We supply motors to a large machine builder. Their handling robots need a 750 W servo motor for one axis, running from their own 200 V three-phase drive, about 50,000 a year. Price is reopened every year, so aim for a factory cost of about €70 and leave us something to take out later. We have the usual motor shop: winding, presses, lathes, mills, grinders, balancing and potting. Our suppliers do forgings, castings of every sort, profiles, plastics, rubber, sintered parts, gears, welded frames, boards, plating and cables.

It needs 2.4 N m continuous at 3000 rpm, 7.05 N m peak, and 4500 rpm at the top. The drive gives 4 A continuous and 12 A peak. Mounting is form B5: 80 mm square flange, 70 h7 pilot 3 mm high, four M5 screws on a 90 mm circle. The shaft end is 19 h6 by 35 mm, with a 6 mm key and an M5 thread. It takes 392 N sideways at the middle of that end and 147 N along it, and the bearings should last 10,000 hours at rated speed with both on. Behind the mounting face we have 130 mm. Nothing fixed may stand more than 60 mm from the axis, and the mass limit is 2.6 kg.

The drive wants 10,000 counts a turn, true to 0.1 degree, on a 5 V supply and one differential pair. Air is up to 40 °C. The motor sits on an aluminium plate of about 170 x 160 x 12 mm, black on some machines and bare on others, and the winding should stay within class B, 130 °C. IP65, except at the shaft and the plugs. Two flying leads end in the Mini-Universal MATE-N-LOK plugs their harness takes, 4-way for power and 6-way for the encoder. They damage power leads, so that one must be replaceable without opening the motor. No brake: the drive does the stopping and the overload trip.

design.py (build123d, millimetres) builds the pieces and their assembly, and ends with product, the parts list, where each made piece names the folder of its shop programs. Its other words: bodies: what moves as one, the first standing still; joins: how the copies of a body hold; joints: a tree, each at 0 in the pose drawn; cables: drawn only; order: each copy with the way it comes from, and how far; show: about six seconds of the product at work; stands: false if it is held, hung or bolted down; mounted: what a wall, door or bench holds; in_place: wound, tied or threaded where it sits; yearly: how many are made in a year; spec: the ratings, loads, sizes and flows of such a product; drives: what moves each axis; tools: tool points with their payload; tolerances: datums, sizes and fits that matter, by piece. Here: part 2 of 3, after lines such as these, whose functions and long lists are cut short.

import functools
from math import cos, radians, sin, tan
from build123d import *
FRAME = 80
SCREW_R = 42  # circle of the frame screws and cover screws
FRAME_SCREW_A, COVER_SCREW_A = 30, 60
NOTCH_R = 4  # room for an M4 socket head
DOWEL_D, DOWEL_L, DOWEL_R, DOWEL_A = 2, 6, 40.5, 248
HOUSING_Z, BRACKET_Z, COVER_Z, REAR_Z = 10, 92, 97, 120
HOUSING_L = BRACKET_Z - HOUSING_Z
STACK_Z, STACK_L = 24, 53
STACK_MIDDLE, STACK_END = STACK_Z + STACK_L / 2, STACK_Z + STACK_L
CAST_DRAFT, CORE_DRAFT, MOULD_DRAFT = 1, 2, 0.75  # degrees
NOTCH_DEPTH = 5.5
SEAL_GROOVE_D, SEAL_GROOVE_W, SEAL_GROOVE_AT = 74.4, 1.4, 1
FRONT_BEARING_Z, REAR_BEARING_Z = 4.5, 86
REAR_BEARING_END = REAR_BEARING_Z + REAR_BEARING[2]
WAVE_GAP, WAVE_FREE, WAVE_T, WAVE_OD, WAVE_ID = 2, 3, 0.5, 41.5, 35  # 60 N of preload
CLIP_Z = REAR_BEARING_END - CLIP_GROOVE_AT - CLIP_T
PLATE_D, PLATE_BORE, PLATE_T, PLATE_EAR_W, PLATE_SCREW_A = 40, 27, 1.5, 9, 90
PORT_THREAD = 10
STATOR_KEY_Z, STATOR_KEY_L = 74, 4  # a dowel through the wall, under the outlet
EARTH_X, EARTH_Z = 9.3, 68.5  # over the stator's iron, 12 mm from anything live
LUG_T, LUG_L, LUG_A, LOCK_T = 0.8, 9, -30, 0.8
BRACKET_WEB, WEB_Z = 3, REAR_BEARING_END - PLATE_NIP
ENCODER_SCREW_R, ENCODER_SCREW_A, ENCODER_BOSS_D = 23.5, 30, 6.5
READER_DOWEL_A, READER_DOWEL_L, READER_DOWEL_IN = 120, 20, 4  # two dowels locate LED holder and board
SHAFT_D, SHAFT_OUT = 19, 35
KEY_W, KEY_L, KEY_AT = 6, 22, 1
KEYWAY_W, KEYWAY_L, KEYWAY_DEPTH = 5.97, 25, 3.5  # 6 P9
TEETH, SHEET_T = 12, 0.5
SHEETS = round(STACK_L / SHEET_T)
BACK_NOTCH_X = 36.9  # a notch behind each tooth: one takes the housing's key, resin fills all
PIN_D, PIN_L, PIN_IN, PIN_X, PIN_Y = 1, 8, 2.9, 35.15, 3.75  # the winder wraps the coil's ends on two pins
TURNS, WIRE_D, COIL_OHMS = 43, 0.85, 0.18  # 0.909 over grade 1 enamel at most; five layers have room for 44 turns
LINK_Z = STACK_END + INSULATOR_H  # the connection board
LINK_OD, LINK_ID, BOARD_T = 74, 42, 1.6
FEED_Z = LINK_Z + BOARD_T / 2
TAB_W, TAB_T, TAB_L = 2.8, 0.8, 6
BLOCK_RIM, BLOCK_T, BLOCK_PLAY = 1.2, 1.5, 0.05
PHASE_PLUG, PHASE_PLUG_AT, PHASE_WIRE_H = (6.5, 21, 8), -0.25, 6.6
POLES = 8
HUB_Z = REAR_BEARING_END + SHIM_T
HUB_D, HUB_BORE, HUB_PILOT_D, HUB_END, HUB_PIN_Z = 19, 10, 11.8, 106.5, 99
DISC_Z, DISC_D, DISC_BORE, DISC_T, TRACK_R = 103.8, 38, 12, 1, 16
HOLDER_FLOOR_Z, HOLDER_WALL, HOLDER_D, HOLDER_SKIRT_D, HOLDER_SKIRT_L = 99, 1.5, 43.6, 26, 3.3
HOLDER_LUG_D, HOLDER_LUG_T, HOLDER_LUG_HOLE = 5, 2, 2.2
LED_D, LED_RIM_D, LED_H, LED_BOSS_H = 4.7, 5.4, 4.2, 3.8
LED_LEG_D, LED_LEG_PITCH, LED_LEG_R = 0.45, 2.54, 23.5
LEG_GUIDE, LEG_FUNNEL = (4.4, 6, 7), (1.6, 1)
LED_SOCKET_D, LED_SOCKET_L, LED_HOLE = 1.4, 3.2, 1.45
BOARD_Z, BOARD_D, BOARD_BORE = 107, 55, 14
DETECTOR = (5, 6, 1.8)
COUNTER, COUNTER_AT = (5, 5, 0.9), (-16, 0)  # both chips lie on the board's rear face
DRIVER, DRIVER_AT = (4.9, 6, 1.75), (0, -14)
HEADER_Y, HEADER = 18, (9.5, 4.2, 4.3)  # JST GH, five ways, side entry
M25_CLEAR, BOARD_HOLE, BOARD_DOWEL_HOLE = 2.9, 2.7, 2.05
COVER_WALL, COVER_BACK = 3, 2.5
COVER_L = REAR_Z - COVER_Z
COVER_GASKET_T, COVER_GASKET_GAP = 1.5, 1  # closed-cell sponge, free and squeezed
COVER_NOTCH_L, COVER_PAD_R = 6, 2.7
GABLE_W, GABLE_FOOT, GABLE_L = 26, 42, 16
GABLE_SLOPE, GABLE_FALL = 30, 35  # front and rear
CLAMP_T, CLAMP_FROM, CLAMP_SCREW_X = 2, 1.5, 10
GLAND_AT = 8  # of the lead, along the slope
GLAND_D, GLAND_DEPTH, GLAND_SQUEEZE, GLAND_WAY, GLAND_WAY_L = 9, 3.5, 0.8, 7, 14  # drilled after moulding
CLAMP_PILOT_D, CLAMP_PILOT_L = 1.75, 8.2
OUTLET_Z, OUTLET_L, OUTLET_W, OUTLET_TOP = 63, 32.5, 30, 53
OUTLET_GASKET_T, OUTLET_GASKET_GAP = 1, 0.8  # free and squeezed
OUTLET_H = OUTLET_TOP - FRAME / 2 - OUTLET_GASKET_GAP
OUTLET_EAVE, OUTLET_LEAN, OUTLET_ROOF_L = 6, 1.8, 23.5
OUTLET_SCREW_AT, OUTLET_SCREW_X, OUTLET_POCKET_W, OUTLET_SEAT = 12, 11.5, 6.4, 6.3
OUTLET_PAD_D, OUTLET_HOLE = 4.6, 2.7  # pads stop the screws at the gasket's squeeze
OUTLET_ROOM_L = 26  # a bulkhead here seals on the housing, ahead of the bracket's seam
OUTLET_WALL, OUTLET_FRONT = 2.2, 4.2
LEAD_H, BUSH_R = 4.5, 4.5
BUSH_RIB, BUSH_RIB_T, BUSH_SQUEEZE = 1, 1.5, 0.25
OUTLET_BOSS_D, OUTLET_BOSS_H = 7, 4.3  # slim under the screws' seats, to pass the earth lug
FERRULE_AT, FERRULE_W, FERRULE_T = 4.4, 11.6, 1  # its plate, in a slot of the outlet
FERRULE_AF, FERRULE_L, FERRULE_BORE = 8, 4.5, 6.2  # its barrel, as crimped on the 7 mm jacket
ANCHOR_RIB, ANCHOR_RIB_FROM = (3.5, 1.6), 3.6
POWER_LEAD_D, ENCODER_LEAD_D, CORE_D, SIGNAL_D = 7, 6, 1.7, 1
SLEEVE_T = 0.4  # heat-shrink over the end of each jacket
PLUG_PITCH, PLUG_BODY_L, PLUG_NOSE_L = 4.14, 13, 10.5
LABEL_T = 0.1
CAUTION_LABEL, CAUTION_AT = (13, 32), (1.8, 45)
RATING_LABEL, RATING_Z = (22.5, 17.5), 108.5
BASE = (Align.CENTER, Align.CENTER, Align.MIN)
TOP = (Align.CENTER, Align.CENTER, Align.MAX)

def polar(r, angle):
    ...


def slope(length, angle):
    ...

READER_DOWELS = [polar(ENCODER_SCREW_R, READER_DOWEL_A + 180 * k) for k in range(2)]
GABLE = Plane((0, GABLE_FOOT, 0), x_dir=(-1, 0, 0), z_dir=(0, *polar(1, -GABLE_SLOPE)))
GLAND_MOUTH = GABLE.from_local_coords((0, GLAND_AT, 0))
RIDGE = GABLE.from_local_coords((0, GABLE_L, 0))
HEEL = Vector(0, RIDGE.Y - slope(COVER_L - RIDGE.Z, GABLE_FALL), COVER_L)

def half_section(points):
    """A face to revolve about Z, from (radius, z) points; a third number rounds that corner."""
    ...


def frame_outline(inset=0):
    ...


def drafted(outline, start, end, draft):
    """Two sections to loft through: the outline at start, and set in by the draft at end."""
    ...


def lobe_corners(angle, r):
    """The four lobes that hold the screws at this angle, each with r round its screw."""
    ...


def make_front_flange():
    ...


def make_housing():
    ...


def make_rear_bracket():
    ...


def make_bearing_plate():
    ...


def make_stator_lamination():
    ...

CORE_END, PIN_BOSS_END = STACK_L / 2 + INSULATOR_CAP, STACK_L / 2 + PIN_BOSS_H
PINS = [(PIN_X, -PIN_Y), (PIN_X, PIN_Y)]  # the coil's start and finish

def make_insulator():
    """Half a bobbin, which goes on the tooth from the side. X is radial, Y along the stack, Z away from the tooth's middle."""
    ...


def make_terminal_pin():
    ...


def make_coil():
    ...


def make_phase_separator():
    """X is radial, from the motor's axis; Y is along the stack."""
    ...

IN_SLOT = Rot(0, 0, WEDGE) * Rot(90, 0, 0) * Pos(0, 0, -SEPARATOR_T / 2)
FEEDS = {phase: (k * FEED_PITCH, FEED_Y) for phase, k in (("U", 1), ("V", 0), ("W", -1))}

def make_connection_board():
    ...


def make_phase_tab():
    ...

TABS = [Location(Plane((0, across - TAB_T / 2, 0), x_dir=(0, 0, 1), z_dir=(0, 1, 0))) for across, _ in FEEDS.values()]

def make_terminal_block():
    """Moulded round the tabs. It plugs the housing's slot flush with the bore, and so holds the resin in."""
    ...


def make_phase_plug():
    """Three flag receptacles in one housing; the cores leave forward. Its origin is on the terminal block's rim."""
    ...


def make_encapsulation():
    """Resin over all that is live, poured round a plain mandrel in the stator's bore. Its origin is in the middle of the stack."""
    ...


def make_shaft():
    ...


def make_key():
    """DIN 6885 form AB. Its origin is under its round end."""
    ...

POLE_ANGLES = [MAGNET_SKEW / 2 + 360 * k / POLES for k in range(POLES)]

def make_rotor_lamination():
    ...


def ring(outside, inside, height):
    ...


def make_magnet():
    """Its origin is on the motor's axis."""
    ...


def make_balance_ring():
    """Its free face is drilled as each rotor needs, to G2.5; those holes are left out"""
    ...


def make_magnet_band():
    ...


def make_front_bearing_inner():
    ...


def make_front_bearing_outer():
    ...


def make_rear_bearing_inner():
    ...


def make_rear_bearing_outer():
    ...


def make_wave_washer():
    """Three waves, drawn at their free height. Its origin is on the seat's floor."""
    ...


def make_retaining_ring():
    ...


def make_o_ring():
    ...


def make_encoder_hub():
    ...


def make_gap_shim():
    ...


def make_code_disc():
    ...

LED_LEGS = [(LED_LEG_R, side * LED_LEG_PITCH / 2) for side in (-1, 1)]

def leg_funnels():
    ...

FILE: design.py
def make_led_holder():
    """Dust ring on three feet, with two lugs for the dowels and a guide for the LED's legs. Its origin is under its floor, where the mould parts."""
    height, foot, r = BOARD_Z - HOLDER_FLOOR_Z, HOLDER_FLOOR_Z - WEB_Z, HOLDER_D / 2
    spigot, lean = HOLDER_SKIRT_D / 2, slope(BOARD_Z - HOLDER_FLOOR_Z, 1)
    opening, reach = spigot - HOLDER_WALL, HOLDER_SKIRT_L
    with BuildPart() as holder:
        revolve(half_section([(opening, 0), (opening + 0.1, -reach), (spigot - 0.3, -reach), (spigot, 0.3 - reach), (spigot, 0), (r, 0), (r - lean, height),
                              (r - HOLDER_WALL + lean, height), (r - HOLDER_WALL, HOLDER_WALL + 0.4), (r - HOLDER_WALL - 0.4, HOLDER_WALL), (opening + 0.05, HOLDER_WALL)]), Axis.Z)
        with PolarLocations(ENCODER_SCREW_R, 3, ENCODER_SCREW_A):
            Cone(ENCODER_BOSS_D / 2 - 0.3, ENCODER_BOSS_D / 2 - 0.3 - lean, height, align=BASE)
            Cone(ENCODER_BOSS_D / 2 - 0.35, ENCODER_BOSS_D / 2 - 0.3, foot, align=TOP)
            Cone(M25_CLEAR / 2, M25_CLEAR / 2 + lean / 2, height, align=BASE, mode=Mode.SUBTRACT)
            Cone(M25_CLEAR / 2 + 0.05, M25_CLEAR / 2, foot, align=TOP, mode=Mode.SUBTRACT)
        with Locations(*READER_DOWELS):
            Cylinder(HOLDER_LUG_D / 2, HOLDER_LUG_T, align=BASE)
            Cone(HOLDER_LUG_HOLE / 2, HOLDER_LUG_HOLE / 2 + 0.05, HOLDER_LUG_T, align=BASE, mode=Mode.SUBTRACT)
        with BuildSketch():
            with Locations((LED_LEG_R - 0.3, 0)):
                RectangleRounded(*LEG_GUIDE[:2], 0.6)
        extrude(amount=LEG_GUIDE[2], taper=1)
        add(leg_funnels(), mode=Mode.SUBTRACT)
        with Locations((TRACK_R, 0)):
            Cone(LED_D / 2 + 1.3, LED_D / 2 + 1.2, LED_BOSS_H, align=BASE)
            Cone(LED_D / 2 + 0.02, LED_D / 2 + 0.06, LED_BOSS_H, align=BASE, mode=Mode.SUBTRACT)
    return holder.part


def make_led():
    """TO-46 can with a lens. Its legs are bent out under the holder and up through its guide, into sockets in the board."""
    rise = BOARD_Z + BOARD_T + 0.8 - HOLDER_FLOOR_Z
    with BuildPart() as led:
        Cylinder(LED_D / 2, LED_H, align=BASE)
        fillet(led.edges().sort_by(Axis.Z)[-1], 1.5)
        Cylinder(LED_RIM_D / 2, 0.3, align=TOP)
        for y in (-LED_LEG_PITCH / 2, LED_LEG_PITCH / 2):
            with BuildLine():
                FilletPolyline((0, y, 0), (0, y, -1), (LED_LEG_R - TRACK_R, y, -1), (LED_LEG_R - TRACK_R, y, rise), radius=0.5)
            with BuildSketch():
                with Locations((0, y)):
                    Circle(LED_LEG_D / 2)
            sweep()
    return led.part


def make_detector():
    with BuildPart() as detector:
        Box(*DETECTOR, align=TOP)
        with Locations((0, 0, -DETECTOR[2])):
            Box(3, 3.6, 0.2, mode=Mode.SUBTRACT)  # window with the reticle
    return detector.part


def make_counter_chip():
    with BuildPart() as chip:
        Box(*COUNTER, align=BASE)
    return chip.part


def make_line_driver():
    with BuildPart() as chip:
        Box(*DRIVER, align=BASE)
    return chip.part


def make_led_socket():
    """A spring receptacle with a funnel in its flange, which lies under the board."""
    r, bore, end = LED_SOCKET_D / 2, LED_LEG_D / 2, LED_SOCKET_L - 0.5
    with BuildPart() as socket:
        revolve(half_section([(bore, 0.2), (r + 0.05, -0.5), (r + 0.25, -0.5), (r + 0.25, 0), (r, 0), (r, end), (bore, end)]), Axis.Z)
    return socket.part


def make_encoder_board():
    with BuildPart() as board:
        with BuildSketch():
            Circle(BOARD_D / 2)
            Circle(BOARD_BORE / 2, mode=Mode.SUBTRACT)
            with PolarLocations(ENCODER_SCREW_R, 3, ENCODER_SCREW_A):
                Circle(BOARD_HOLE / 2, mode=Mode.SUBTRACT)
            with Locations(*LED_LEGS):
                Circle(LED_HOLE / 2, mode=Mode.SUBTRACT)
            with Locations(*READER_DOWELS):
                Circle(BOARD_DOWEL_HOLE / 2, mode=Mode.SUBTRACT)
        extrude(amount=BOARD_T)
    return board.part


SOCKET = (7.5, 3.2, 3)  # the header's opening


def make_board_header():
    with BuildPart() as header:
        Box(*HEADER, align=BASE)
        with Locations((0, (HEADER[1] - SOCKET[1]) / 2, HEADER[2] / 2)):
            Box(*SOCKET, mode=Mode.SUBTRACT)
    return header.part


def make_board_plug():
    """Its origin is the header's."""
    with BuildPart() as plug:
        with Locations((0, HEADER[1] / 2, HEADER[2] / 2)):
            Box(*SOCKET, align=(Align.CENTER, Align.MAX, Align.CENTER))
            Box(SOCKET[0] + 1, 2.5, SOCKET[2] + 0.6, align=(Align.CENTER, Align.MIN, Align.CENTER))
    return plug.part


# ---------------------------------------------------------------- cover and outlets

@functools.cache
def cover_room(inset=0):
    """The cover's opening, which passes inside all eight screws."""
    with BuildSketch() as room:
        add(frame_outline(COVER_WALL + inset))
        for angle, r in ((FRAME_SCREW_A, NOTCH_R), (COVER_SCREW_A, COVER_PAD_R)):
            with PolarLocations(SCREW_R, 4, angle):
                Circle(r + COVER_WALL + inset, mode=Mode.SUBTRACT)
        fillet(room.vertices(), 1.5 - inset)
    return room.sketch


@functools.cache
def cover_skin():
    """The cover as one solid. Its origin is on the rear bracket's face."""
    with BuildPart() as skin:
        loft(drafted(frame_outline, 0, COVER_L, MOULD_DRAFT), ruled=True)
        fillet(skin.faces().sort_by(Axis.Z)[-1].edges(), 0.6)
        with BuildSketch(Plane.YZ):
            Polygon((FRAME / 2 - 2, 0), (GABLE_FOOT, 0), (RIDGE.Y, RIDGE.Z), (HEEL.Y, HEEL.Z), (FRAME / 2 - 2, COVER_L), align=None)
        gable = extrude(amount=GABLE_W, both=True, mode=Mode.PRIVATE)
        with BuildSketch():
            Rectangle(GABLE_W, 2 * FRAME)
        add(gable & extrude(amount=COVER_L, taper=MOULD_DRAFT, mode=Mode.PRIVATE))
    return skin.part


@functools.cache
def gable_pockets():
    """Cored from the outlet side and hidden by the clamp: a way for the lead, and blind pockets round the screws and behind the ridge.."""
    with BuildPart() as pockets:
        with BuildSketch(Plane.XZ.offset(-FRAME / 2 - 0.5)) as plan:
            with Locations((0, COVER_L - COVER_BACK - 0.2)):
                Rectangle(GABLE_W - 5.2, 17.5, align=(Align.CENTER, Align.MAX))
            with Locations((0, GLAND_MOUTH.Z + 0.6)):
                RectangleRounded(GLAND_D + 3, 15.6, 4, mode=Mode.SUBTRACT)
            with Locations((-CLAMP_SCREW_X, GLAND_MOUTH.Z + 2), (CLAMP_SCREW_X, GLAND_MOUTH.Z + 2)):
                Rectangle(4.6, 8.5, mode=Mode.SUBTRACT)
            fillet(plan.vertices().filter_by(lambda v: abs(v.X) > GLAND_D / 2 + 2), 0.6)
        extrude(amount=-12, taper=-MOULD_DRAFT)
        with Locations(Location((0, FRAME / 2 - 5, GLAND_MOUTH.Z + 1), (-90, 0, 0))):
            Cone(2.4, 2.6, 17, align=BASE)
    return pockets.part


@functools.cache
def cover_moulding():
    with BuildPart() as cover:
        add(cover_skin())
        loft(drafted(cover_room, 0, COVER_L - COVER_BACK, MOULD_DRAFT), ruled=True, mode=Mode.SUBTRACT)
        # the rim stands back for the gasket, but for a pad under each screw
        with BuildSketch():
            Rectangle(2 * FRAME, 2 * FRAME)
            add(lobe_corners(COVER_SCREW_A, COVER_PAD_R), mode=Mode.SUBTRACT)
        extrude(amount=COVER_GASKET_GAP, mode=Mode.SUBTRACT)
        extrude(lobe_corners(FRAME_SCREW_A, NOTCH_R), COVER_NOTCH_L, taper=MOULD_DRAFT, mode=Mode.SUBTRACT)
        with PolarLocations(SCREW_R - 1.7, 4, FRAME_SCREW_A):  # lobes cored out behind the notches
            with Locations((0, 0, COVER_NOTCH_L)):
                Cone(2.2, 2, COVER_L - COVER_BACK - COVER_NOTCH_L, align=BASE, mode=Mode.SUBTRACT)
        with PolarLocations(SCREW_R, 4, COVER_SCREW_A):
            Cone(M25_CLEAR / 2 + 0.25, M25_CLEAR / 2, COVER_L, align=BASE, mode=Mode.SUBTRACT)
        add(gable_pockets(), mode=Mode.SUBTRACT)
    return cover.part


def make_encoder_cover():
    with BuildPart() as cover:
        add(cover_moulding())
        with Locations(GABLE * Pos(0, GLAND_AT)):
            CounterBoreHole(GLAND_WAY / 2, GLAND_D / 2, GLAND_DEPTH, GLAND_WAY_L)
            with Locations((-CLAMP_SCREW_X, 0), (CLAMP_SCREW_X, 0)):
                Cylinder(CLAMP_PILOT_D / 2, CLAMP_PILOT_L, align=TOP, mode=Mode.SUBTRACT)
    return cover.part


@functools.cache
def cover_gasket_outline():
    with BuildSketch() as outline:
        add(frame_outline())
        add(cover_room(), mode=Mode.SUBTRACT)
        add(lobe_corners(FRAME_SCREW_A, NOTCH_R), mode=Mode.SUBTRACT)
        add(lobe_corners(COVER_SCREW_A, COVER_PAD_R), mode=Mode.SUBTRACT)
    return outline.sketch


def make_cover_gasket():
    with BuildPart() as gasket:
        extrude(cover_gasket_outline(), COVER_GASKET_T)
    return gasket.part


# The clamp's underside, about the lead's axis: front edge, ridge and heel. It ends flush with the cover's back.
CLAMP_HEEL = HEEL + (RIDGE - HEEL).normalized() * slope(CLAMP_T, GABLE_FALL)
CLAMP_SEAT = [(CLAMP_FROM - GLAND_AT, 0), *[(p.Y - GLAND_AT, p.Z) for p in map(GABLE.to_local_coords, (RIDGE, CLAMP_HEEL))]]


def make_lead_clamp():
    """The gable's roof. Its origin is on the lead's axis."""
    front, ridge, heel = CLAMP_SEAT
    turn = GABLE_SLOPE + GABLE_FALL
    with BuildPart() as clamp:
        with BuildSketch(Plane.YZ) as roof:
            Polygon(front, ridge, heel, Vector(heel) + Vector(polar(CLAMP_T, 90 - turn)), (ridge[0] + slope(CLAMP_T, turn / 2), CLAMP_T), (front[0] + 0.1, CLAMP_T), align=None)
            fillet(roof.vertices().group_by(Axis.Y)[-1].sort_by(Axis.X)[-1], 1)
        extrude(amount=GABLE_W, both=True)
        with BuildSketch(Plane.XY.offset(heel[1])):
            Rectangle(GABLE_W - 0.2, FRAME)
        extrude(amount=CLAMP_T - heel[1], taper=MOULD_DRAFT, mode=Mode.INTERSECT)
        Cone(GLAND_D / 2, GLAND_D / 2 - 0.4, CLAMP_T + 1.2, align=BASE)
        Cone(ENCODER_LEAD_D / 2 + 0.1, ENCODER_LEAD_D / 2 + 0.3, CLAMP_T + 1.2, align=BASE, mode=Mode.SUBTRACT)
        with Locations((-CLAMP_SCREW_X, 0), (CLAMP_SCREW_X, 0)):
            Cone(1.2, 1.25, CLAMP_T, align=BASE, mode=Mode.SUBTRACT)
    return clamp.part


def make_encoder_bush():
    return ring(GLAND_D, ENCODER_LEAD_D, GLAND_DEPTH + GLAND_SQUEEZE)


# The outlet, its gasket and its bush are drawn with x along the motor from the outlet's front face, and z away from the housing.
OUTLET_SCREWS = [(OUTLET_SCREW_AT, side * OUTLET_SCREW_X) for side in (-1, 1)]


def arch(r, x, foot=0):
    """The section of the power lead's bush, at x; foot is how far it reaches under the outlet."""
    with BuildSketch(Plane.YZ.offset(x)) as section:
        with BuildLine():
            crown = CenterArc((0, LEAD_H), r, 2, 176)
            Polyline(crown @ 1, (-r - slope(LEAD_H + foot, 2), -foot), (r + slope(LEAD_H + foot, 2), -foot), crown @ 0)
        make_face()
    return section.sketch


def outlet_block(inset):
    """The outlet's outside, or with an inset the room in it."""
    half, top, end = OUTLET_W / 2 - inset, OUTLET_H - inset, OUTLET_L - inset
    eave = OUTLET_EAVE - inset / 2
    with BuildPart() as block:
        with BuildSketch():
            with Locations((inset, 0)):
                RectangleRounded(end - inset, 2 * half, 1, align=(Align.MIN, Align.CENTER))
        extrude(amount=top, taper=1)
        with BuildSketch(Plane.XZ):
            Polygon((0, 0), (end, 0), (end, eave), (OUTLET_ROOF_L - inset / 3, top), (0, top), align=None)
        extrude(amount=OUTLET_W, both=True, mode=Mode.INTERSECT)
        with BuildSketch(Plane.YZ):
            Polygon((-half, 0), (half, 0), (half, eave), (half - OUTLET_LEAN, top), (OUTLET_LEAN - half, top), (-half, eave), align=None)
        extrude(amount=OUTLET_L, mode=Mode.INTERSECT)
    return block.part


@functools.cache
def outlet_skin():
    with BuildPart() as skin:
        add(outlet_block(0))
        with BuildSketch(Plane.XY.offset(OUTLET_SEAT)):
            with Locations(*[(x, y + y / abs(y) * OUTLET_POCKET_W / 2) for x, y in OUTLET_SCREWS]):
                SlotCenterToCenter(OUTLET_POCKET_W, OUTLET_POCKET_W, rotation=90)
        extrude(amount=OUTLET_H, taper=-1, mode=Mode.SUBTRACT)
    return skin.part


def collar_outline():
    with BuildSketch() as collar:
        RectangleRounded(2 * OUTLET_FRONT, 2 * (BUSH_R + BUSH_RIB + 1.5), 2)
    return collar.sketch


@functools.cache
def outlet_room():
    with BuildPart() as room:
        add(outlet_block(OUTLET_WALL))
        with BuildSketch():  # the collar round the bush, and the bulkhead
            add(collar_outline())
            with Locations((OUTLET_ROOM_L, 0)):
                Rectangle(OUTLET_WALL, OUTLET_W, align=(Align.MIN, Align.CENTER))
        extrude(amount=OUTLET_H, taper=-1, mode=Mode.SUBTRACT)
        with Locations(*OUTLET_SCREWS):
            Cone(OUTLET_BOSS_D / 2, OUTLET_BOSS_D / 2 + 0.1, OUTLET_BOSS_H, align=BASE, mode=Mode.SUBTRACT)
            with Locations((0, 0, OUTLET_BOSS_H)):
                Cone(OUTLET_POCKET_W / 2 + 1.4, OUTLET_POCKET_W / 2 + 1.6, OUTLET_H, align=BASE, mode=Mode.SUBTRACT)
        with BuildSketch(Plane.XY.offset(ANCHOR_RIB_FROM)):  # two ribs behind the ferrule's plate, beside the flats of its barrel
            with Locations(*[(FERRULE_AT + FERRULE_T + 0.2, side * (FERRULE_AF + ANCHOR_RIB[1] + 0.4) / 2) for side in (-1, 1)]):
                Rectangle(*ANCHOR_RIB, align=(Align.MIN, Align.CENTER))
        extrude(amount=OUTLET_H, taper=-MOULD_DRAFT, mode=Mode.SUBTRACT)
    return room.part


def make_power_outlet():
    with BuildPart() as outlet:
        add(outlet_skin())
        add(outlet_room(), mode=Mode.SUBTRACT)
        extrude(arch(BUSH_R, 0), OUTLET_FRONT + 1, dir=(1, 0, 0), mode=Mode.SUBTRACT)
        extrude(arch(BUSH_R + BUSH_RIB, OUTLET_FRONT / 2), BUSH_RIB_T / 2, both=True, mode=Mode.SUBTRACT)
        with Locations((OUTLET_ROOM_L + OUTLET_WALL, 0)):  # the tail over the bracket only touches the gasket
            Box(OUTLET_L, OUTLET_W, OUTLET_GASKET_T - OUTLET_GASKET_GAP, align=(Align.MIN, Align.CENTER, Align.MIN), mode=Mode.SUBTRACT)
        with Locations(*[(x, y, -OUTLET_GASKET_GAP) for x, y in OUTLET_SCREWS]):
            Cylinder(OUTLET_PAD_D / 2, OUTLET_GASKET_GAP, align=BASE)
            Cone(OUTLET_HOLE / 2 + 0.1, OUTLET_HOLE / 2, OUTLET_SEAT + OUTLET_GASKET_GAP, align=BASE, mode=Mode.SUBTRACT)
    return outlet.part


def make_power_bush():
    with BuildPart() as bush:
        extrude(arch(BUSH_R + BUSH_SQUEEZE, 0, BUSH_SQUEEZE), OUTLET_FRONT, dir=(1, 0, 0))
        extrude(arch(BUSH_R + BUSH_RIB, OUTLET_FRONT / 2, BUSH_SQUEEZE), BUSH_RIB_T / 2, both=True)
        with BuildSketch(Plane.YZ):
            with Locations((0, LEAD_H)):
                Circle(POWER_LEAD_D / 2)
        extrude(amount=OUTLET_FRONT, mode=Mode.SUBTRACT)
    return bush.part


def make_outlet_gasket():
    with BuildPart() as gasket:
        with BuildSketch():
            RectangleRounded(OUTLET_L, OUTLET_W, 1, align=(Align.MIN, Align.CENTER))
            with BuildSketch(mode=Mode.SUBTRACT):
                with Locations((OUTLET_WALL, 0)):
                    RectangleRounded(OUTLET_ROOM_L - OUTLET_WALL, OUTLET_W - 2 * OUTLET_WALL, 1, align=(Align.MIN, Align.CENTER))
                add(collar_outline(), mode=Mode.SUBTRACT)
                with Locations(*OUTLET_SCREWS):
                    Circle(OUTLET_BOSS_D / 2, mode=Mode.SUBTRACT)
            with Locations(*OUTLET_SCREWS):
                Circle(OUTLET_PAD_D / 2, mode=Mode.SUBTRACT)
        extrude(amount=OUTLET_GASKET_T)
    return gasket.part


def make_ferrule():
    """Crimped on the power lead's jacket. Its plate stands between the housing and the outlet's roof, against twist,
    and between the outlet's collar and ribs, against pull and push."""
    with BuildPart() as ferrule:
        with BuildSketch():
            RectangleRounded(2 * (LEAD_H + OUTLET_GASKET_GAP), FERRULE_W, 0.5)
        extrude(amount=FERRULE_T)
        with BuildSketch():
            RegularPolygon(FERRULE_AF / 2, 6, major_radius=False)
        extrude(amount=FERRULE_L)
        Cylinder(FERRULE_BORE / 2, FERRULE_L, align=BASE, mode=Mode.SUBTRACT)
        Cone(POWER_LEAD_D / 2, FERRULE_BORE / 2, FERRULE_T, align=BASE, mode=Mode.SUBTRACT)
    return ferrule.part


def make_lock_washer():
    """DIN 127 B, M3, pressed flat."""
    with BuildPart() as washer:
        add(ring(6.2, 3.1, LOCK_T))
        with Locations((2.3, 0)):
            Box(2.5, 0.3, LOCK_T, align=BASE, mode=Mode.SUBTRACT)
    return washer.part


def make_earth_lug():
    with BuildPart() as lug:
        with BuildSketch():
            Circle(2.75)
            Rectangle(LUG_L - 2, 2.4, align=(Align.MIN, Align.CENTER))
            Circle(1.6, mode=Mode.SUBTRACT)
        extrude(amount=LUG_T)
        with Locations(Location((LUG_L, 0, 1.6), (0, 90, 0))):
            Cylinder(1.55, 4, align=TOP)
            Cylinder(CORE_D / 2, 3.5, align=TOP, mode=Mode.SUBTRACT)
    return lug.part


def ways(columns):
    return [((k - (columns - 1) / 2) * PLUG_PITCH, side * PLUG_PITCH / 2) for side in (1, -1) for k in range(columns)]


def plug(columns):
    """The wires enter at z = 0."""
    width, height = columns * PLUG_PITCH + 1.6, 2 * PLUG_PITCH + 1.6
    with BuildPart() as housing:
        with BuildSketch():
            RectangleRounded(width, height, 0.6)
        extrude(amount=PLUG_BODY_L)
        Box(width + 2, height, 1.5, align=BASE)  # finger grips
        with BuildSketch(Plane.XY.offset(PLUG_BODY_L)):
            with Locations(*ways(columns)):
                RectangleRounded(3.7, 3.7, 0.8)
        extrude(amount=PLUG_NOSE_L)
        with BuildSketch(Plane.YZ):  # latch
            with Locations((height / 2, 0)):
                Polygon((0, 8), (1.4, 8), (1.9, 2), (2.9, 2), (2.4, 9), (2.4, 18), (1.8, 19.5), (0.5, 17.5), (1.4, 17.5), (1.4, 10), (0, 10), align=None)
        extrude(amount=1.8, both=True)
        with Locations(*ways(columns)):
            Box(3.2, 3.2, 8, align=BASE, mode=Mode.SUBTRACT)
            Cylinder(1, PLUG_BODY_L, align=BASE, mode=Mode.SUBTRACT)
            with Locations((0, 0, PLUG_BODY_L)):
                Cylinder(1.4, PLUG_NOSE_L, align=BASE, mode=Mode.SUBTRACT)
    return housing.part


def make_power_plug():
    return plug(2)


def make_encoder_plug():
    return plug(3)


def contact():
    with BuildPart() as pin:
        revolve(half_section([(0, 6), (0.85, 6), (0.85, 3), (1.2, 3), (1.2, 8), (1, 8), (1, PLUG_BODY_L), (1.3, PLUG_BODY_L),
                              (0.7, PLUG_BODY_L + 2), (0.7, 21), (0.3, 22), (0, 22)]), Axis.Z)
    return pin.part


def make_power_contact():
    return contact()


def make_encoder_contact():
    return contact()


def label(size):
    with BuildPart() as film:
        with BuildSketch():
            RectangleRounded(*size, 0.5)
        extrude(amount=LABEL_T)
    return film.part


def make_caution_label():
    return label(CAUTION_LABEL)


def make_rating_label():
    return label(RATING_LABEL)


# ---------------------------------------------------------------- screws and pins

def socket_screw(length):
    """ISO 4762, M4."""
    with BuildPart() as screw:
        revolve(half_section([(0, -length), (1.55, -length), (2, 0.45 - length), (2, 0), (3.5, 0), (3.5, 3.6), (3.15, 4), (0, 4)]), Axis.Z)
        with BuildSketch(Plane.XY.offset(4)):
            RegularPolygon(1.5, 6, major_radius=False)
        extrude(amount=-2.2, mode=Mode.SUBTRACT)
    return screw.part


def pan_screw(d, length, head_d, head_h, point=0.12):
    """ISO 7045 or, with a long point, a tapping screw."""
    with BuildPart() as screw:
        Cylinder(head_d / 2, head_h, align=BASE)
        fillet(screw.edges().sort_by(Axis.Z)[-1], head_h * 0.55)
        revolve(half_section([(0, -length), (d / 2 - min(point, 0.4) * d, -length), (d / 2, point * d - length), (d / 2, 0), (0, 0)]), Axis.Z)
        with BuildSketch(Plane.XY.offset(head_h)):
            Rectangle(head_d * 0.55, d / 4)
            Rectangle(d / 4, head_d * 0.55)
        extrude(amount=-head_h * 0.55, mode=Mode.SUBTRACT)
    return screw.part


def make_frame_screw():
    return socket_screw(12)


def make_hub_screw():
    return socket_screw(12)


def make_cover_screw():
    return pan_screw(2.5, 30, 5, 2.1)


def make_board_screw():
    return pan_screw(2.5, 20, 5, 2.1)


def make_plate_screw():
    return pan_screw(2.5, 8, 5, 2.1)


def make_outlet_screw():
    return pan_screw(2.5, 10, 5, 2.1)


def make_earth_screw():
    return pan_screw(3, 4, 5.6, 2.4)


def make_clamp_screw():
    return pan_screw(2.2, 9.5, 4.2, 1.8, 0.8)


def dowel_pin(length):
    with BuildPart() as pin:
        Cylinder(DOWEL_D / 2, length, align=BASE)
        chamfer(pin.edges().filter_by(GeomType.CIRCLE), 0.2)
    return pin.part


def make_dowel():
    return dowel_pin(DOWEL_L)


def make_stator_key():
    return dowel_pin(STATOR_KEY_L)


def make_reader_dowel():
    return dowel_pin(READER_DOWEL_L)


# ---------------------------------------------------------------- assembly

MOTOR = Pos(0, 0, FRAME / 2) * Rot(0, 90, 0)


def at(z, x=0, y=0):
    return MOTOR * Pos(x, y, z)


def circle_of(z, r, count, first=0):
    return [at(z, *polar(r, first + 360 * k / count)) for k in range(count)]


def on_top(x, z, lift=0):
    """On the housing's outlet side: x along the motor, z away from it."""
    return MOTOR * Location(Plane((x, FRAME / 2 + lift, z), x_dir=(0, 0, 1), z_dir=(0, 1, 0)))


def on_label_side(y, z, lean=0):
    return MOTOR * Pos(-FRAME / 2 + slope(z - COVER_Z, lean), y, z) * Rot(0, lean, 0) * Location(Plane((0, 0, 0), x_dir=(0, 1, 0), z_dir=(-1, 0, 0)))


TOOTH = [MOTOR * Rot(0, 0, 360 * k / TEETH) for k in range(TEETH)]
YOKE_HALVES = [at(STACK_MIDDLE) * Rot(180, 0, 0), at(STACK_MIDDLE)]  # back to back, from the middle of the stack outward
POLE = [half * Pos(0, 0, STACK_L / 4) * Rot(0, 0, angle) for half in YOKE_HALVES for angle in POLE_ANGLES]
OUTLET = on_top(0, OUTLET_Z, OUTLET_GASKET_GAP)
BLOCK = on_top(0, FEED_Z)
GLAND = at(COVER_Z) * Location(GABLE) * Pos(0, GLAND_AT)
LUG = on_top(EARTH_X, EARTH_Z) * Rot(0, 0, LUG_A)
HEADER_AT = at(BOARD_Z + BOARD_T, 0, HEADER_Y)
POWER_PLUG = Location(Plane((7, 107, 54), x_dir=(0.7, 0.7, 0), z_dir=(-0.45, 0.45, -0.77)))
ENCODER_PLUG = Location(Plane((68, 50, PLUG_PITCH + 0.8), x_dir=(0, 1, 0), z_dir=(1, 0, 0)))
O_RING_AT = SEAL_GROOVE_AT + SEAL_GROOVE_W / 2

if __name__ == "__main__":
    stator_sheet, rotor_sheet, insulator, coil, magnet = make_stator_lamination(), make_rotor_lamination(), make_insulator(), make_coil(), make_magnet()
    frame_screw, cover_screw, board_screw, outlet_screw, clamp_screw = make_frame_screw(), make_cover_screw(), make_board_screw(), make_outlet_screw(), make_clamp_screw()
    o_ring, dowel, power_contact, encoder_contact = make_o_ring(), make_dowel(), make_power_contact(), make_encoder_contact()
    terminal_pin, separator, tab, balance_ring = make_terminal_pin(), make_phase_separator(), make_phase_tab(), make_balance_ring()
    plate_screw, reader_dowel, led_socket = make_plate_screw(), make_reader_dowel(), make_led_socket()
    assembly = Compound(children=[
        at(HOUSING_Z) * make_housing(),  # Housing-1
        at(0) * make_front_flange(),  # Front flange-1
        at(BRACKET_Z) * make_rear_bracket(),  # Rear bracket-1
        *[place * Rot(180, 0, 0) * frame_screw for place in circle_of(NOTCH_DEPTH, SCREW_R, 4, FRAME_SCREW_A)],  # Frame screw
        *[place * frame_screw for place in circle_of(COVER_Z, SCREW_R, 4, FRAME_SCREW_A)],  # Frame screw
        *[at(z - DOWEL_L / 2, *polar(DOWEL_R, DOWEL_A)) * dowel for z in (HOUSING_Z, BRACKET_Z)],  # Dowel
        *[at(z) * o_ring for z in (HOUSING_Z + O_RING_AT, BRACKET_Z - O_RING_AT)],  # O-ring
        *[tooth * Pos(0, 0, STACK_Z + k * SHEET_T) * stator_sheet for tooth in TOOTH for k in range(SHEETS)],  # Stator lamination
        *[tooth * Pos(0, 0, STACK_MIDDLE) * Rot(-90 * side, 0, 0) * insulator for side in (-1, 1) for tooth in TOOTH],  # Insulator
        *[tooth * Pos(0, 0, STACK_MIDDLE) * coil for tooth in TOOTH],  # Coil
        *[tooth * Pos(*place, STACK_MIDDLE + PIN_BOSS_END - PIN_IN) * terminal_pin for place in PINS for tooth in TOOTH],  # Terminal pin
        *[tooth * Pos(0, 0, STACK_MIDDLE) * IN_SLOT * separator for tooth in TOOTH],  # Phase separator
        at(LINK_Z) * make_connection_board(),  # Connection board-1
        on_top(0, STATOR_KEY_Z, BACK_NOTCH_X + 0.1 - FRAME / 2) * make_stator_key(),  # Stator key-1
        BLOCK * make_terminal_block(),  # Terminal block-1
        *[BLOCK * place * tab for place in TABS],  # Phase tab
        at(STACK_MIDDLE) * make_encapsulation(),  # Encapsulation-1
        at(0) * make_shaft(),  # Shaft-1
        at(KEY_AT + KEY_L - SHAFT_OUT, KEYWAY_DEPTH - SHAFT_D / 2) * make_key(),  # Key-1
        *[YOKE_HALVES[0] * Pos(0, 0, k * SHEET_T) * rotor_sheet for k in reversed(range(SHEETS // 2))],  # Rotor lamination
        *[YOKE_HALVES[1] * Pos(0, 0, k * SHEET_T) * rotor_sheet for k in range(SHEETS // 2)],  # Rotor lamination
        *[half * Pos(0, 0, STACK_L / 2) * balance_ring for half in YOKE_HALVES],  # Balance ring
        *[pole * magnet for pole in POLE],  # Magnet
        at(STACK_Z) * make_magnet_band(),  # Magnet band-1
        at(FRONT_BEARING_Z) * make_front_bearing_inner(),  # Front bearing inner-1
        at(FRONT_BEARING_Z) * make_front_bearing_outer(),  # Front bearing outer-1
        at(REAR_BEARING_Z) * make_rear_bearing_inner(),  # Rear bearing inner-1
        at(REAR_BEARING_Z) * make_rear_bearing_outer(),  # Rear bearing outer-1
        at(FRONT_BEARING_Z - WAVE_GAP) * make_wave_washer(),  # Wave washer-1
        at(CLIP_Z) * make_retaining_ring(),  # Retaining ring-1
        at(REAR_BEARING_END) * make_bearing_plate(),  # Bearing plate-1
        *[place * plate_screw for place in circle_of(REAR_BEARING_END + PLATE_T, ENCODER_SCREW_R, 3, PLATE_SCREW_A)],  # Plate screw
        *[at(WEB_Z - READER_DOWEL_IN, *place) * reader_dowel for place in READER_DOWELS],  # Reader dowel
        at(REAR_BEARING_END) * make_gap_shim(),  # Gap shim-1
        at(HUB_Z) * make_encoder_hub(),  # Encoder hub-1
        at(HUB_PIN_Z, -HUB_D / 2) * Rot(0, 90, 0) * dowel,  # Dowel-3
        at(DISC_Z) * make_code_disc(),  # Code disc-1
        at(HUB_END) * make_hub_screw(),  # Hub screw-1
        at(HOLDER_FLOOR_Z) * make_led_holder(),  # LED holder-1
        at(HOLDER_FLOOR_Z, TRACK_R) * make_led(),  # LED-1
        at(BOARD_Z) * make_encoder_board(),  # Encoder board-1
        *[at(BOARD_Z, *place) * led_socket for place in LED_LEGS],  # LED socket
        at(BOARD_Z, TRACK_R) * make_detector(),  # Detector-1
        at(BOARD_Z + BOARD_T, *COUNTER_AT) * make_counter_chip(),  # Counter chip-1
        at(BOARD_Z + BOARD_T, *DRIVER_AT) * make_line_driver(),  # Line driver-1
        HEADER_AT * make_board_header(),  # Board header-1
        HEADER_AT * make_board_plug(),  # Board plug-1
        *[place * board_screw for place in circle_of(BOARD_Z + BOARD_T, ENCODER_SCREW_R, 3, ENCODER_SCREW_A)],  # Board screw
        at(COVER_Z) * make_cover_gasket(),  # Cover gasket-1
        at(COVER_Z) * make_encoder_cover(),  # Encoder cover-1
        *[place * cover_screw for place in circle_of(REAR_Z, SCREW_R, 4, COVER_SCREW_A)],  # Cover screw
        GLAND * Pos(0, 0, -GLAND_DEPTH) * make_encoder_bush(),  # Encoder bush-1
        GLAND * make_lead_clamp(),  # Lead clamp-1
        *[GLAND * Pos(side * CLAMP_SCREW_X, 0, CLAMP_T) * clamp_screw for side in (-1, 1)],  # Clamp screw
        LUG * make_earth_lug(),  # Earth lug-1
        on_top(EARTH_X, EARTH_Z, LUG_T) * make_lock_washer(),  # Lock washer-1
        on_top(EARTH_X, EARTH_Z, LUG_T + LOCK_T) * make_earth_screw(),  # Earth screw-1
        BLOCK * Pos(0, 0, BLOCK_T) * make_phase_plug(),  # Phase plug-1
        on_top(0, OUTLET_Z) * make_outlet_gasket(),  # Outlet gasket-1
        OUTLET * make_power_bush(),  # Power bush-1
        OUTLET * Pos(FERRULE_AT, 0, LEAD_H) * Rot(0, 90, 0) * make_ferrule(),  # Ferrule-1
        OUTLET * make_power_outlet(),  # Power outlet-1
        *[OUTLET * Pos(x, y, OUTLET_SEAT) * outlet_screw for x, y in OUTLET_SCREWS],  # Outlet screw
        POWER_PLUG * make_power_plug(),  # Power plug-1
        *[POWER_PLUG * Pos(*way) * power_contact for way in ways(2)],  # Power contact
        ENCODER_PLUG * make_encoder_plug(),  # Encoder plug-1
        *[ENCODER_PLUG * Pos(*way) * encoder_contact for way in ways(3)[:5]],  # Encoder contact
        on_label_side(*CAUTION_AT) * make_caution_label(),  # Caution label-1
        on_label_side(0, RATING_Z, MOULD_DRAFT) * make_rating_label(),  # Rating label-1
    ])


def copies(name, count, first=1):
    return [f"{name}-{k}" for k in range(first, first + count)]


def point(place, *offset):
    return [round(v, 2) for v in (place * Pos(*offset or (0, 0, 0))).position]


def way(place, *direction):
    return [round(v, 3) for v in (place * Pos(*direction)).position - place.position]


def via(place, offset, direction):
    return ["frame", point(place, *offset), way(place, *direction)]


def put(names, side=None, travel=0):
    return {"put": [names] if isinstance(names, str) else names, **({"from": side, "travel": travel} if side else {})}

def tapped(d, pitch, start, end):
    return {"male": False, "d": d, "pitch": pitch, "from": list(start), "to": list(end)}


FLOOR = Location()
FRONT, REAR, OUTWARD, UP = [-1, 0, 0], [1, 0, 0], [0, 1, 0], [0, 0, 1]
ALONG_GLAND = way(GLAND, 0, 0, 1)
SEGMENTS = [copies("Stator lamination", SHEETS, k * SHEETS + 1) for k in range(TEETH)]
YOKE, MAGNETS, COILS = copies("Rotor lamination", SHEETS), copies("Magnet", 2 * POLES), copies("Coil", TEETH)
TERMINALS, SEPARATORS, PHASE_TABS = copies("Terminal pin", 2 * TEETH), copies("Phase separator", TEETH), copies("Phase tab", 3)
BALANCE_RINGS, READER_PINS, LED_SOCKETS = copies("Balance ring", 2), copies("Reader dowel", 2), copies("LED socket", 2)

JACKET_END = FERRULE_AT + FERRULE_L  # of the power lead, in the outlet
EARTH_LOOP = [((15.8, 0.4, 1.5), (0, -1, 0.15)), ((12.4, -2.9, 2.4), (-1, 0, 0.2))]  # slack, so that the earth core is the last to be pulled

# The leads as they lie: points and directions
POWER_PATH = [((40, 45.5, 43), (-1, 0, 0.4)), ((24, 47, 51), (-1, 0.25, 0.1)), ((8, 60, 37), (0, 0.55, -1)), ((25, 72, 20), (1, 0.25, -0.2)),
              ((45, 73, 20), (1, 0, 0.25)), ((61, 75, 34), (0.45, 0.1, 1)), ((61, 80, 57), (-0.4, 0.35, 1)), ((46, 87, 69), (-1, 0.5, 0.2))]
SLEEVE_END, SLEEVE_WAY = (23, 98, 66), (-1, 0.45, -0.4)
ENCODER_PATH = [((88, 61, 43), (-1, 0.25, 0.2)), ((60, 61, 48), (-1, -0.05, 0.3)), ((37, 61, 58), (-1, 0.3, 0.5)), ((14, 78, 67), (-1, 1, -0.1)),
                ((0, 97, 52), (-0.3, 0.6, -1)), ((3, 100, 26), (0.4, -0.5, -1)), ((23, 83, 6), (1, -0.9, -0.3)), ((38, 67, 4), (1, -1, 0))]
TAIL_END, TAIL_WAY = (52, 55, 4.5), (1, -0.4, 0)
CORE_COLOURS = {"U": "red plastic", "V": "white plastic", "W": "black plastic", "PE": "#3f9b35 plastic"}
PAIR_COLOURS = ["white plastic", "black plastic", "#62b4e0 plastic", "#7a4aa0 plastic", "grey plastic"]  # 5 V, 0 V, PS, /PS, shield


def path(points):
    return [via(FLOOR, *p) for p in points]


def cable(d, finish, through):
    return {"d": d, "finish": finish, "through": through}


def power_cores():
    """Each core from the phase plug or the lug to the jacket, and from the sleeve to its contact."""
    for (core, colour), (u, v), socket in zip(CORE_COLOURS.items(), ((1.7, 0.4), (0, 1.7), (-1.7, 0.4), (-0.6, -1.6)), ways(2)):
        if core in FEEDS:
            across = FEEDS[core][0]
            inside = [via(BLOCK, (x, across, BLOCK_T + PHASE_WIRE_H), (-1, 0, 0)) for x in (-TAB_W / 2, PHASE_PLUG_AT - PHASE_PLUG[0] / 2)]
        else:
            inside = [*[via(LUG, (x, 0, 1.6), (1, 0, 0)) for x in (LUG_L - 2, LUG_L)], *[via(OUTLET, *p) for p in EARTH_LOOP]]
        yield cable(CORE_D, colour, [*inside, via(OUTLET, (JACKET_END, u, LEAD_H + v), (-1, -u / 5, 0))])
        yield cable(CORE_D, colour, [via(Pos(SLEEVE_END), (0, u, v), SLEEVE_WAY), via(POWER_PLUG, (*socket, 0), (0, 0, 1)), via(POWER_PLUG, (*socket, 5), (0, 0, 1))])


def encoder_cores():
    """Each core from the board's plug to the jacket, and from the sleeve to its contact."""
    for k, (colour, socket) in enumerate(zip(PAIR_COLOURS, ways(3))):
        across = (k - 2) * 1.05
        yield cable(SIGNAL_D, colour, [via(HEADER_AT, ((k - 2) * 1.25, HEADER[1] / 2 + 2.5, HEADER[2] / 2), (0, 1, 0)),
                                       via(GLAND, (-across, 0, -13), (0, 0, 1)), via(GLAND, (-across, 0, -7), (0, 0, 1))])
        yield cable(SIGNAL_D, colour, [via(Pos(TAIL_END), (0, *polar(1.2, 72 * k)), TAIL_WAY), via(ENCODER_PLUG, (*socket, 0), (0, 0, 1)), via(ENCODER_PLUG, (*socket, 5), (0, 0, 1))])


def made(folder, material, finish, **more):
    return {"folder": folder, "material": material, "finish": finish, **more}


def bought(name, material, finish, **more):
    return {"bought": name, "material": material, "finish": finish, **more}


DARK, NYLON = "#23253a plastic", "#ecebe4 plastic"
POWER_PLUG_NAME = "Mini-Universal MATE-N-LOK plug 172167-1, 4 ways, with pin contacts, 600 V 9 A"
ENCODER_PLUG_NAME = "Mini-Universal MATE-N-LOK plug 172168-1, 6 ways, with pin contacts"
BOARD_PLUG_NAME = "JST GH connector, 5 ways, side entry"
FRONT_BEARING_NAME = "ball bearing 6004-2Z C3, 20 x 42 x 12, polyurea grease to 150 C"
REAR_BEARING_NAME = "ball bearing 6002-2Z NR C3, 15 x 32 x 9, with snap ring groove, polyurea grease to 150 C"

product = {
    "name": "AC servo motor, 750 W, 80 mm frame",
    "yearly": 50000,
    "pieces": {
        "Housing": made("housing", "aluminium 6063-T6", "anodised aluminium", threads=[
            *[tapped(4, 0.7, (*polar(SCREW_R, FRAME_SCREW_A + 90 * k), z), (*polar(SCREW_R, FRAME_SCREW_A + 90 * k), z + depth))
              for k in range(4) for z, depth in ((0, PORT_THREAD), (HOUSING_L, -PORT_THREAD))]]),
        "Front flange": made("front_flange", "aluminium A380", "aluminium"),
        "Rear bracket": made("rear_bracket", "aluminium A380", "aluminium"),
        "Stator lamination": made("stator_lamination", "electrical steel M250-50A", "#7d8288 steel"),
        "Insulator": made("insulator", "PPS-GF40", "#d9c9a0 plastic"),
        "Coil": bought(f"enamelled copper magnet wire {WIRE_D}, grade 1, class F, {TURNS} turns", "copper", "copper", grams=30),
        "Terminal pin": bought("bobbin terminal pin 1 x 8, knurled shank, tinned", "phosphor bronze", "tin", grams=0.05),
        "Phase separator": made("phase_separator", "PET", "white plastic"),
        "Stator key": {"bought": "ISO2338 2x4"},
        "Terminal block": made("terminal_block", "PBT-GF30 V0", "black plastic"),
        "Phase tab": made("phase_tab", "brass C260", "tin"),
        "Connection board": made("connection_board", "FR4", "green plastic"),
        "Encapsulation": bought("epoxy potting resin, class F, filled", "resin", "#4a4038 plastic", grams=67),
        "Shaft": made("shaft", "steel C45", "steel"),
        "Key": bought("parallel key DIN 6885 AB 6x6x22", "steel C45", "steel"),
        "Rotor lamination": made("rotor_lamination", "electrical steel M400-50A", "#7d8288 steel"),
        "Balance ring": made("balance_ring", "sintered bronze", "bronze"),
        "Magnet": bought("sintered NdFeB arc magnet N45SH, R19.3 x R16.3 x 40 deg x 26.4, parallel oriented, nickel plated", "steel", "nickel", grams=7.4),  # NdFeB stands as steel
        "Magnet band": bought("glass-fibre banding tape, resin impregnated", "resin", "#d8cf9a plastic", grams=2.4),
        "Front bearing inner": bought(FRONT_BEARING_NAME, "bearing steel 100Cr6", "steel", grams=22),
        "Front bearing outer": bought(FRONT_BEARING_NAME, "bearing steel 100Cr6", "steel", grams=47),
        "Rear bearing inner": bought(REAR_BEARING_NAME, "bearing steel 100Cr6", "steel", grams=10),
        "Rear bearing outer": bought(REAR_BEARING_NAME, "bearing steel 100Cr6", "steel", grams=21),
        "Wave washer": bought("bearing preload wave washer 41.5 x 35 x 0.5, 3 waves, 3 high", "spring steel", "blackened steel", flexible=True),
        "Retaining ring": bought("snap ring DIN 5417 SP 32, for a bearing's outer ring", "spring steel", "blackened steel", flexible=True),
        "Bearing plate": made("bearing_plate", "structural steel S355", "zinc steel"),
        "Plate screw": {"bought": "ISO7045 M2.5x8"},
        "O-ring": {"bought": "ORING 74x1", "material": "rubber FKM"},
        "Dowel": {"bought": "ISO2338 2x6"},
        "Frame screw": {"bought": "ISO4762 M4x12", "finish": "blackened steel"},
        "Reader dowel": {"bought": "ISO2338 2x20"},
        "Gap shim": bought("precision shim washer 10 x 18 x 0.5", "stainless steel 304", "stainless steel", grams=0.7),
        "Encoder hub": made("encoder_hub", "stainless steel 430", "stainless steel"),  # expands nearly as the glass does
        "Code disc": bought("chrome-on-glass code disc 38 x 12 x 1, 2500 lines, index and commutation tracks", "glass", "clear", grams=2.6),
        "Hub screw": {"bought": "ISO4762 M4x12", "finish": "blackened steel"},
        "LED holder": made("led_holder", "PBT-GF30 V0", "black plastic"),
        "LED": bought("infrared LED 850 nm, 20 mA, TO-46 with lens, to 125 C", "steel", "gold", grams=0.3),
        "LED socket": bought("pin receptacle for 0.45 leads, solder mount", "brass C260", "gold", grams=0.04),
        "Detector": bought("phased-array photodetector chip, 5 V, with reticle, to 125 C", "glass", "black plastic", grams=0.1),
        "Counter chip": bought("microcontroller with quadrature counter, 5 V, QFN 5 x 5, to 125 C", "resin", "black plastic", grams=0.1),
        "Line driver": bought("RS-485 transceiver, 5 V, SO-8, to 125 C", "resin", "black plastic", grams=0.1),
        "Encoder board": made("encoder_board", "FR4", "green plastic"),
        "Board header": bought(BOARD_PLUG_NAME, "PA6", NYLON, grams=0.3),
        "Board plug": bought(BOARD_PLUG_NAME + ", plug", "PA6", NYLON, grams=0.2),
        "Board screw": {"bought": "ISO7045 M2.5x20"},
        "Cover gasket": made("cover_gasket", "foam", "black rubber"),
        "Encoder cover": made("encoder_cover", "PBT-GF30 V0", DARK),
        "Cover screw": {"bought": "ISO7045 M2.5x30", "finish": "blackened steel"},
        "Encoder bush": made("encoder_bush", "rubber NBR", "black rubber"),
        "Lead clamp": made("lead_clamp", "PBT-GF30 V0", DARK),
        "Clamp screw": {"bought": "TAPPING 2.2x9.5", "finish": "blackened steel"},
        "Earth lug": bought("ring terminal M3, 0.75 mm2, tinned", "copper", "tin", grams=0.4),
        "Lock washer": bought("spring lock washer DIN 127 B 3", "spring steel", "zinc steel", grams=0.1),
        "Earth screw": {"bought": "ISO7045 M3x4"},
        "Phase plug": bought("keyed plug with three flag receptacles 2.8 x 0.8, pitch 7.5, 300 V 12 A, to 130 C", "PA6-GF30 V0", NYLON, grams=1.8),
        "Outlet gasket": made("outlet_gasket", "silicone", "#ddd8cc rubber"),
        "Power bush": made("power_bush", "silicone", "black rubber"),
        "Ferrule": bought("crimp flange with hexagon ferrule, for a 7 mm jacket", "brass C260", "tin", grams=1.3),
        "Power outlet": made("power_outlet", "PBT-GF30 V0", DARK),
        "Outlet screw": {"bought": "ISO7045 M2.5x10", "finish": "blackened steel"},
        "Power plug": bought(POWER_PLUG_NAME, "PA6", NYLON, grams=1.5),
        "Power contact": bought(POWER_PLUG_NAME, "brass C260", "tin", grams=0.2),
        "Encoder plug": bought(ENCODER_PLUG_NAME, "PA6", NYLON, grams=2),
        "Encoder contact": bought(ENCODER_PLUG_NAME, "brass C260", "tin", grams=0.2),
        "Caution label": made("caution_label", "PET", "#c9cbd6 plastic"),
        "Rating label": made("rating_label", "PET", "white plastic"),
    },
    "bodies": {
        "frame": ["Housing-1"],
        "rotor": ["Shaft-1", "Key-1", *YOKE, *BALANCE_RINGS, *MAGNETS, "Magnet band-1", "Front bearing inner-1", "Rear bearing inner-1",
                  "Gap shim-1", "Encoder hub-1", "Dowel-3", "Code disc-1", "Hub screw-1"],
    },
    "joins": [
        # The stator's sheets carry bonding varnish; the resin bonds windings, board and housing.
        # All machine screws go in with thread locker, which also seals those in the housing's wall; it is not listed
        *[[a, b, "glue"] for segment in SEGMENTS for a, b in zip(segment, segment[1:])],
        *[[segment[end], "Encapsulation-1", "glue"] for segment in SEGMENTS for end in (0, -1)],
        *[[name, "Encapsulation-1", "glue"] for name in (*copies("Insulator", 2 * TEETH), *COILS, *SEPARATORS, "Connection board-1", "Terminal block-1", "Housing-1")],
        *[[pin, f"Insulator-{k + 1}", "press"] for k, pin in enumerate(TERMINALS)],
        *[[pin, other, "solder"] for k, pin in enumerate(TERMINALS) for other in (COILS[k % TEETH], "Connection board-1")],
        *[["Terminal block-1", tab, "overmould"] for tab in PHASE_TABS],
        *[[tab, "Connection board-1", "solder"] for tab in PHASE_TABS],
        *[["Phase plug-1", tab, "press"] for tab in PHASE_TABS],
        ["Stator key-1", "Housing-1", "press"],
        *[[name, "Shaft-1", "press"] for name in (*YOKE, *BALANCE_RINGS)],
        # Each magnet is glued on 53 sheets of the yoke, against its balance ring and under the band; the single sheets are not listed
        *[[magnet, other, "glue"] for k, magnet in enumerate(MAGNETS) for other in (BALANCE_RINGS[k // POLES], "Magnet band-1")],
        ["Key-1", "Shaft-1", "press"],  # tight on its two flanks only
        ["Front bearing inner-1", "Shaft-1", "press"],
        ["Rear bearing inner-1", "Shaft-1", "press"],
        ["Retaining ring-1", "Rear bearing outer-1", "snap"],
        ["Dowel-1", "Front flange-1", "press"],  # m6 in H7: tapped in, then shut in by the housing
        ["Dowel-2", "Rear bracket-1", "press"],  # likewise
        ["Dowel-3", "Encoder hub-1", "press"],
        *[[pin, "Rear bracket-1", "press"] for pin in READER_PINS],
        ["Code disc-1", "Encoder hub-1", "glue"],
        ["LED-1", "LED holder-1", "glue"],
        *[["LED-1", socket, "press"] for socket in LED_SOCKETS],
        *[[socket, "Encoder board-1", "solder"] for socket in LED_SOCKETS],
        ["Detector-1", "Encoder board-1", "solder"],
        ["Counter chip-1", "Encoder board-1", "solder"],
        ["Line driver-1", "Encoder board-1", "solder"],
        ["Board header-1", "Encoder board-1", "solder"],
        ["Board plug-1", "Board header-1", "press"],  # held by its contacts and a latch that is not drawn
        ["Caution label-1", "Housing-1", "glue"],
        ["Rating label-1", "Encoder cover-1", "glue"],
    ],
    "joints": [{"name": "shaft", "type": "hinge", "on": "frame", "moves": "rotor", "at": point(MOTOR), "axis": REAR}],
    # 172 turns a phase and 0.447 mWb a tooth, with the magnets at 100 C, give 0.65 N m/A: 2.6 N m at 4 A and, saturating, 7.2 N m at 12 A.
    # Rated at 3000 rpm; at the top speed of 4500 rpm the cold winding makes 190 V.
    "drives": [{"joint": "shaft", "by": ["Coil-1", "Magnet-1"], "rated": 2.4, "peak": 7.05, "speed": 27000, "brake": False}],
    "tools": [{"on": "Shaft-1", "at": point(at(-SHAFT_OUT / 2)), "payload_kg": 40}],
    # Rails, both from the separate drive, which also holds the fuses, the overload trip, the stop circuit and the dynamic brake:
    #   U, V, W: 200 V, 4 A (12 A peak), by the power plug, 0.75 mm2 cores in ETFE (150 C), the phase plug and its tabs to the connection board and the twelve coils, in star
    #   PE: by the power plug to the lug on the housing
    #   5 V, 0.1 A: by the encoder plug to the encoder board, its LED, its detector and its two chips; the position returns on the RS-485 pair PS, /PS
    #   The shield ends on the board's 0 V.
    "cables": [
        cable(FERRULE_BORE, "#1f2030 rubber", [via(OUTLET, (x, 0, LEAD_H), (-1, 0, 0)) for x in (JACKET_END, FERRULE_AT)]),  # squeezed in the ferrule
        cable(POWER_LEAD_D, "#1f2030 rubber", [*[via(OUTLET, (x, 0, LEAD_H), (-1, 0, 0)) for x in (FERRULE_AT, -1)], *path(POWER_PATH)]),
        cable(POWER_LEAD_D + 2 * SLEEVE_T, "#1f2030 rubber", path([POWER_PATH[-1], (SLEEVE_END, SLEEVE_WAY)])),  # heat-shrink sleeve
        *power_cores(),
        cable(ENCODER_LEAD_D, "#1f2030 rubber", [via(GLAND, (0, 0, -7), (0, 0, 1)), via(GLAND, (0, 0, CLAMP_T + 1), (0, 0, 1)), *path(ENCODER_PATH)]),
        cable(ENCODER_LEAD_D + 2 * SLEEVE_T, "#1f2030 rubber", path([ENCODER_PATH[-1], (TAIL_END, TAIL_WAY)])),  # heat-shrink sleeve
        *encoder_cores(),
    ],
    "order": [
        *[{"group": f"tooth {k + 1}", "steps": [
            put(segment[0]), *[put(sheet, REAR, 3) for sheet in segment[1:]],
            put(f"Insulator-{k + 1}", way(TOOTH[k], 0, -1, 0), 12), put(f"Insulator-{k + 1 + TEETH}", way(TOOTH[k], 0, 1, 0), 12),
            put(TERMINALS[k::TEETH], REAR, 6), {"put": [COILS[k]], "in_place": "wound"}]} for k, segment in enumerate(SEGMENTS)],
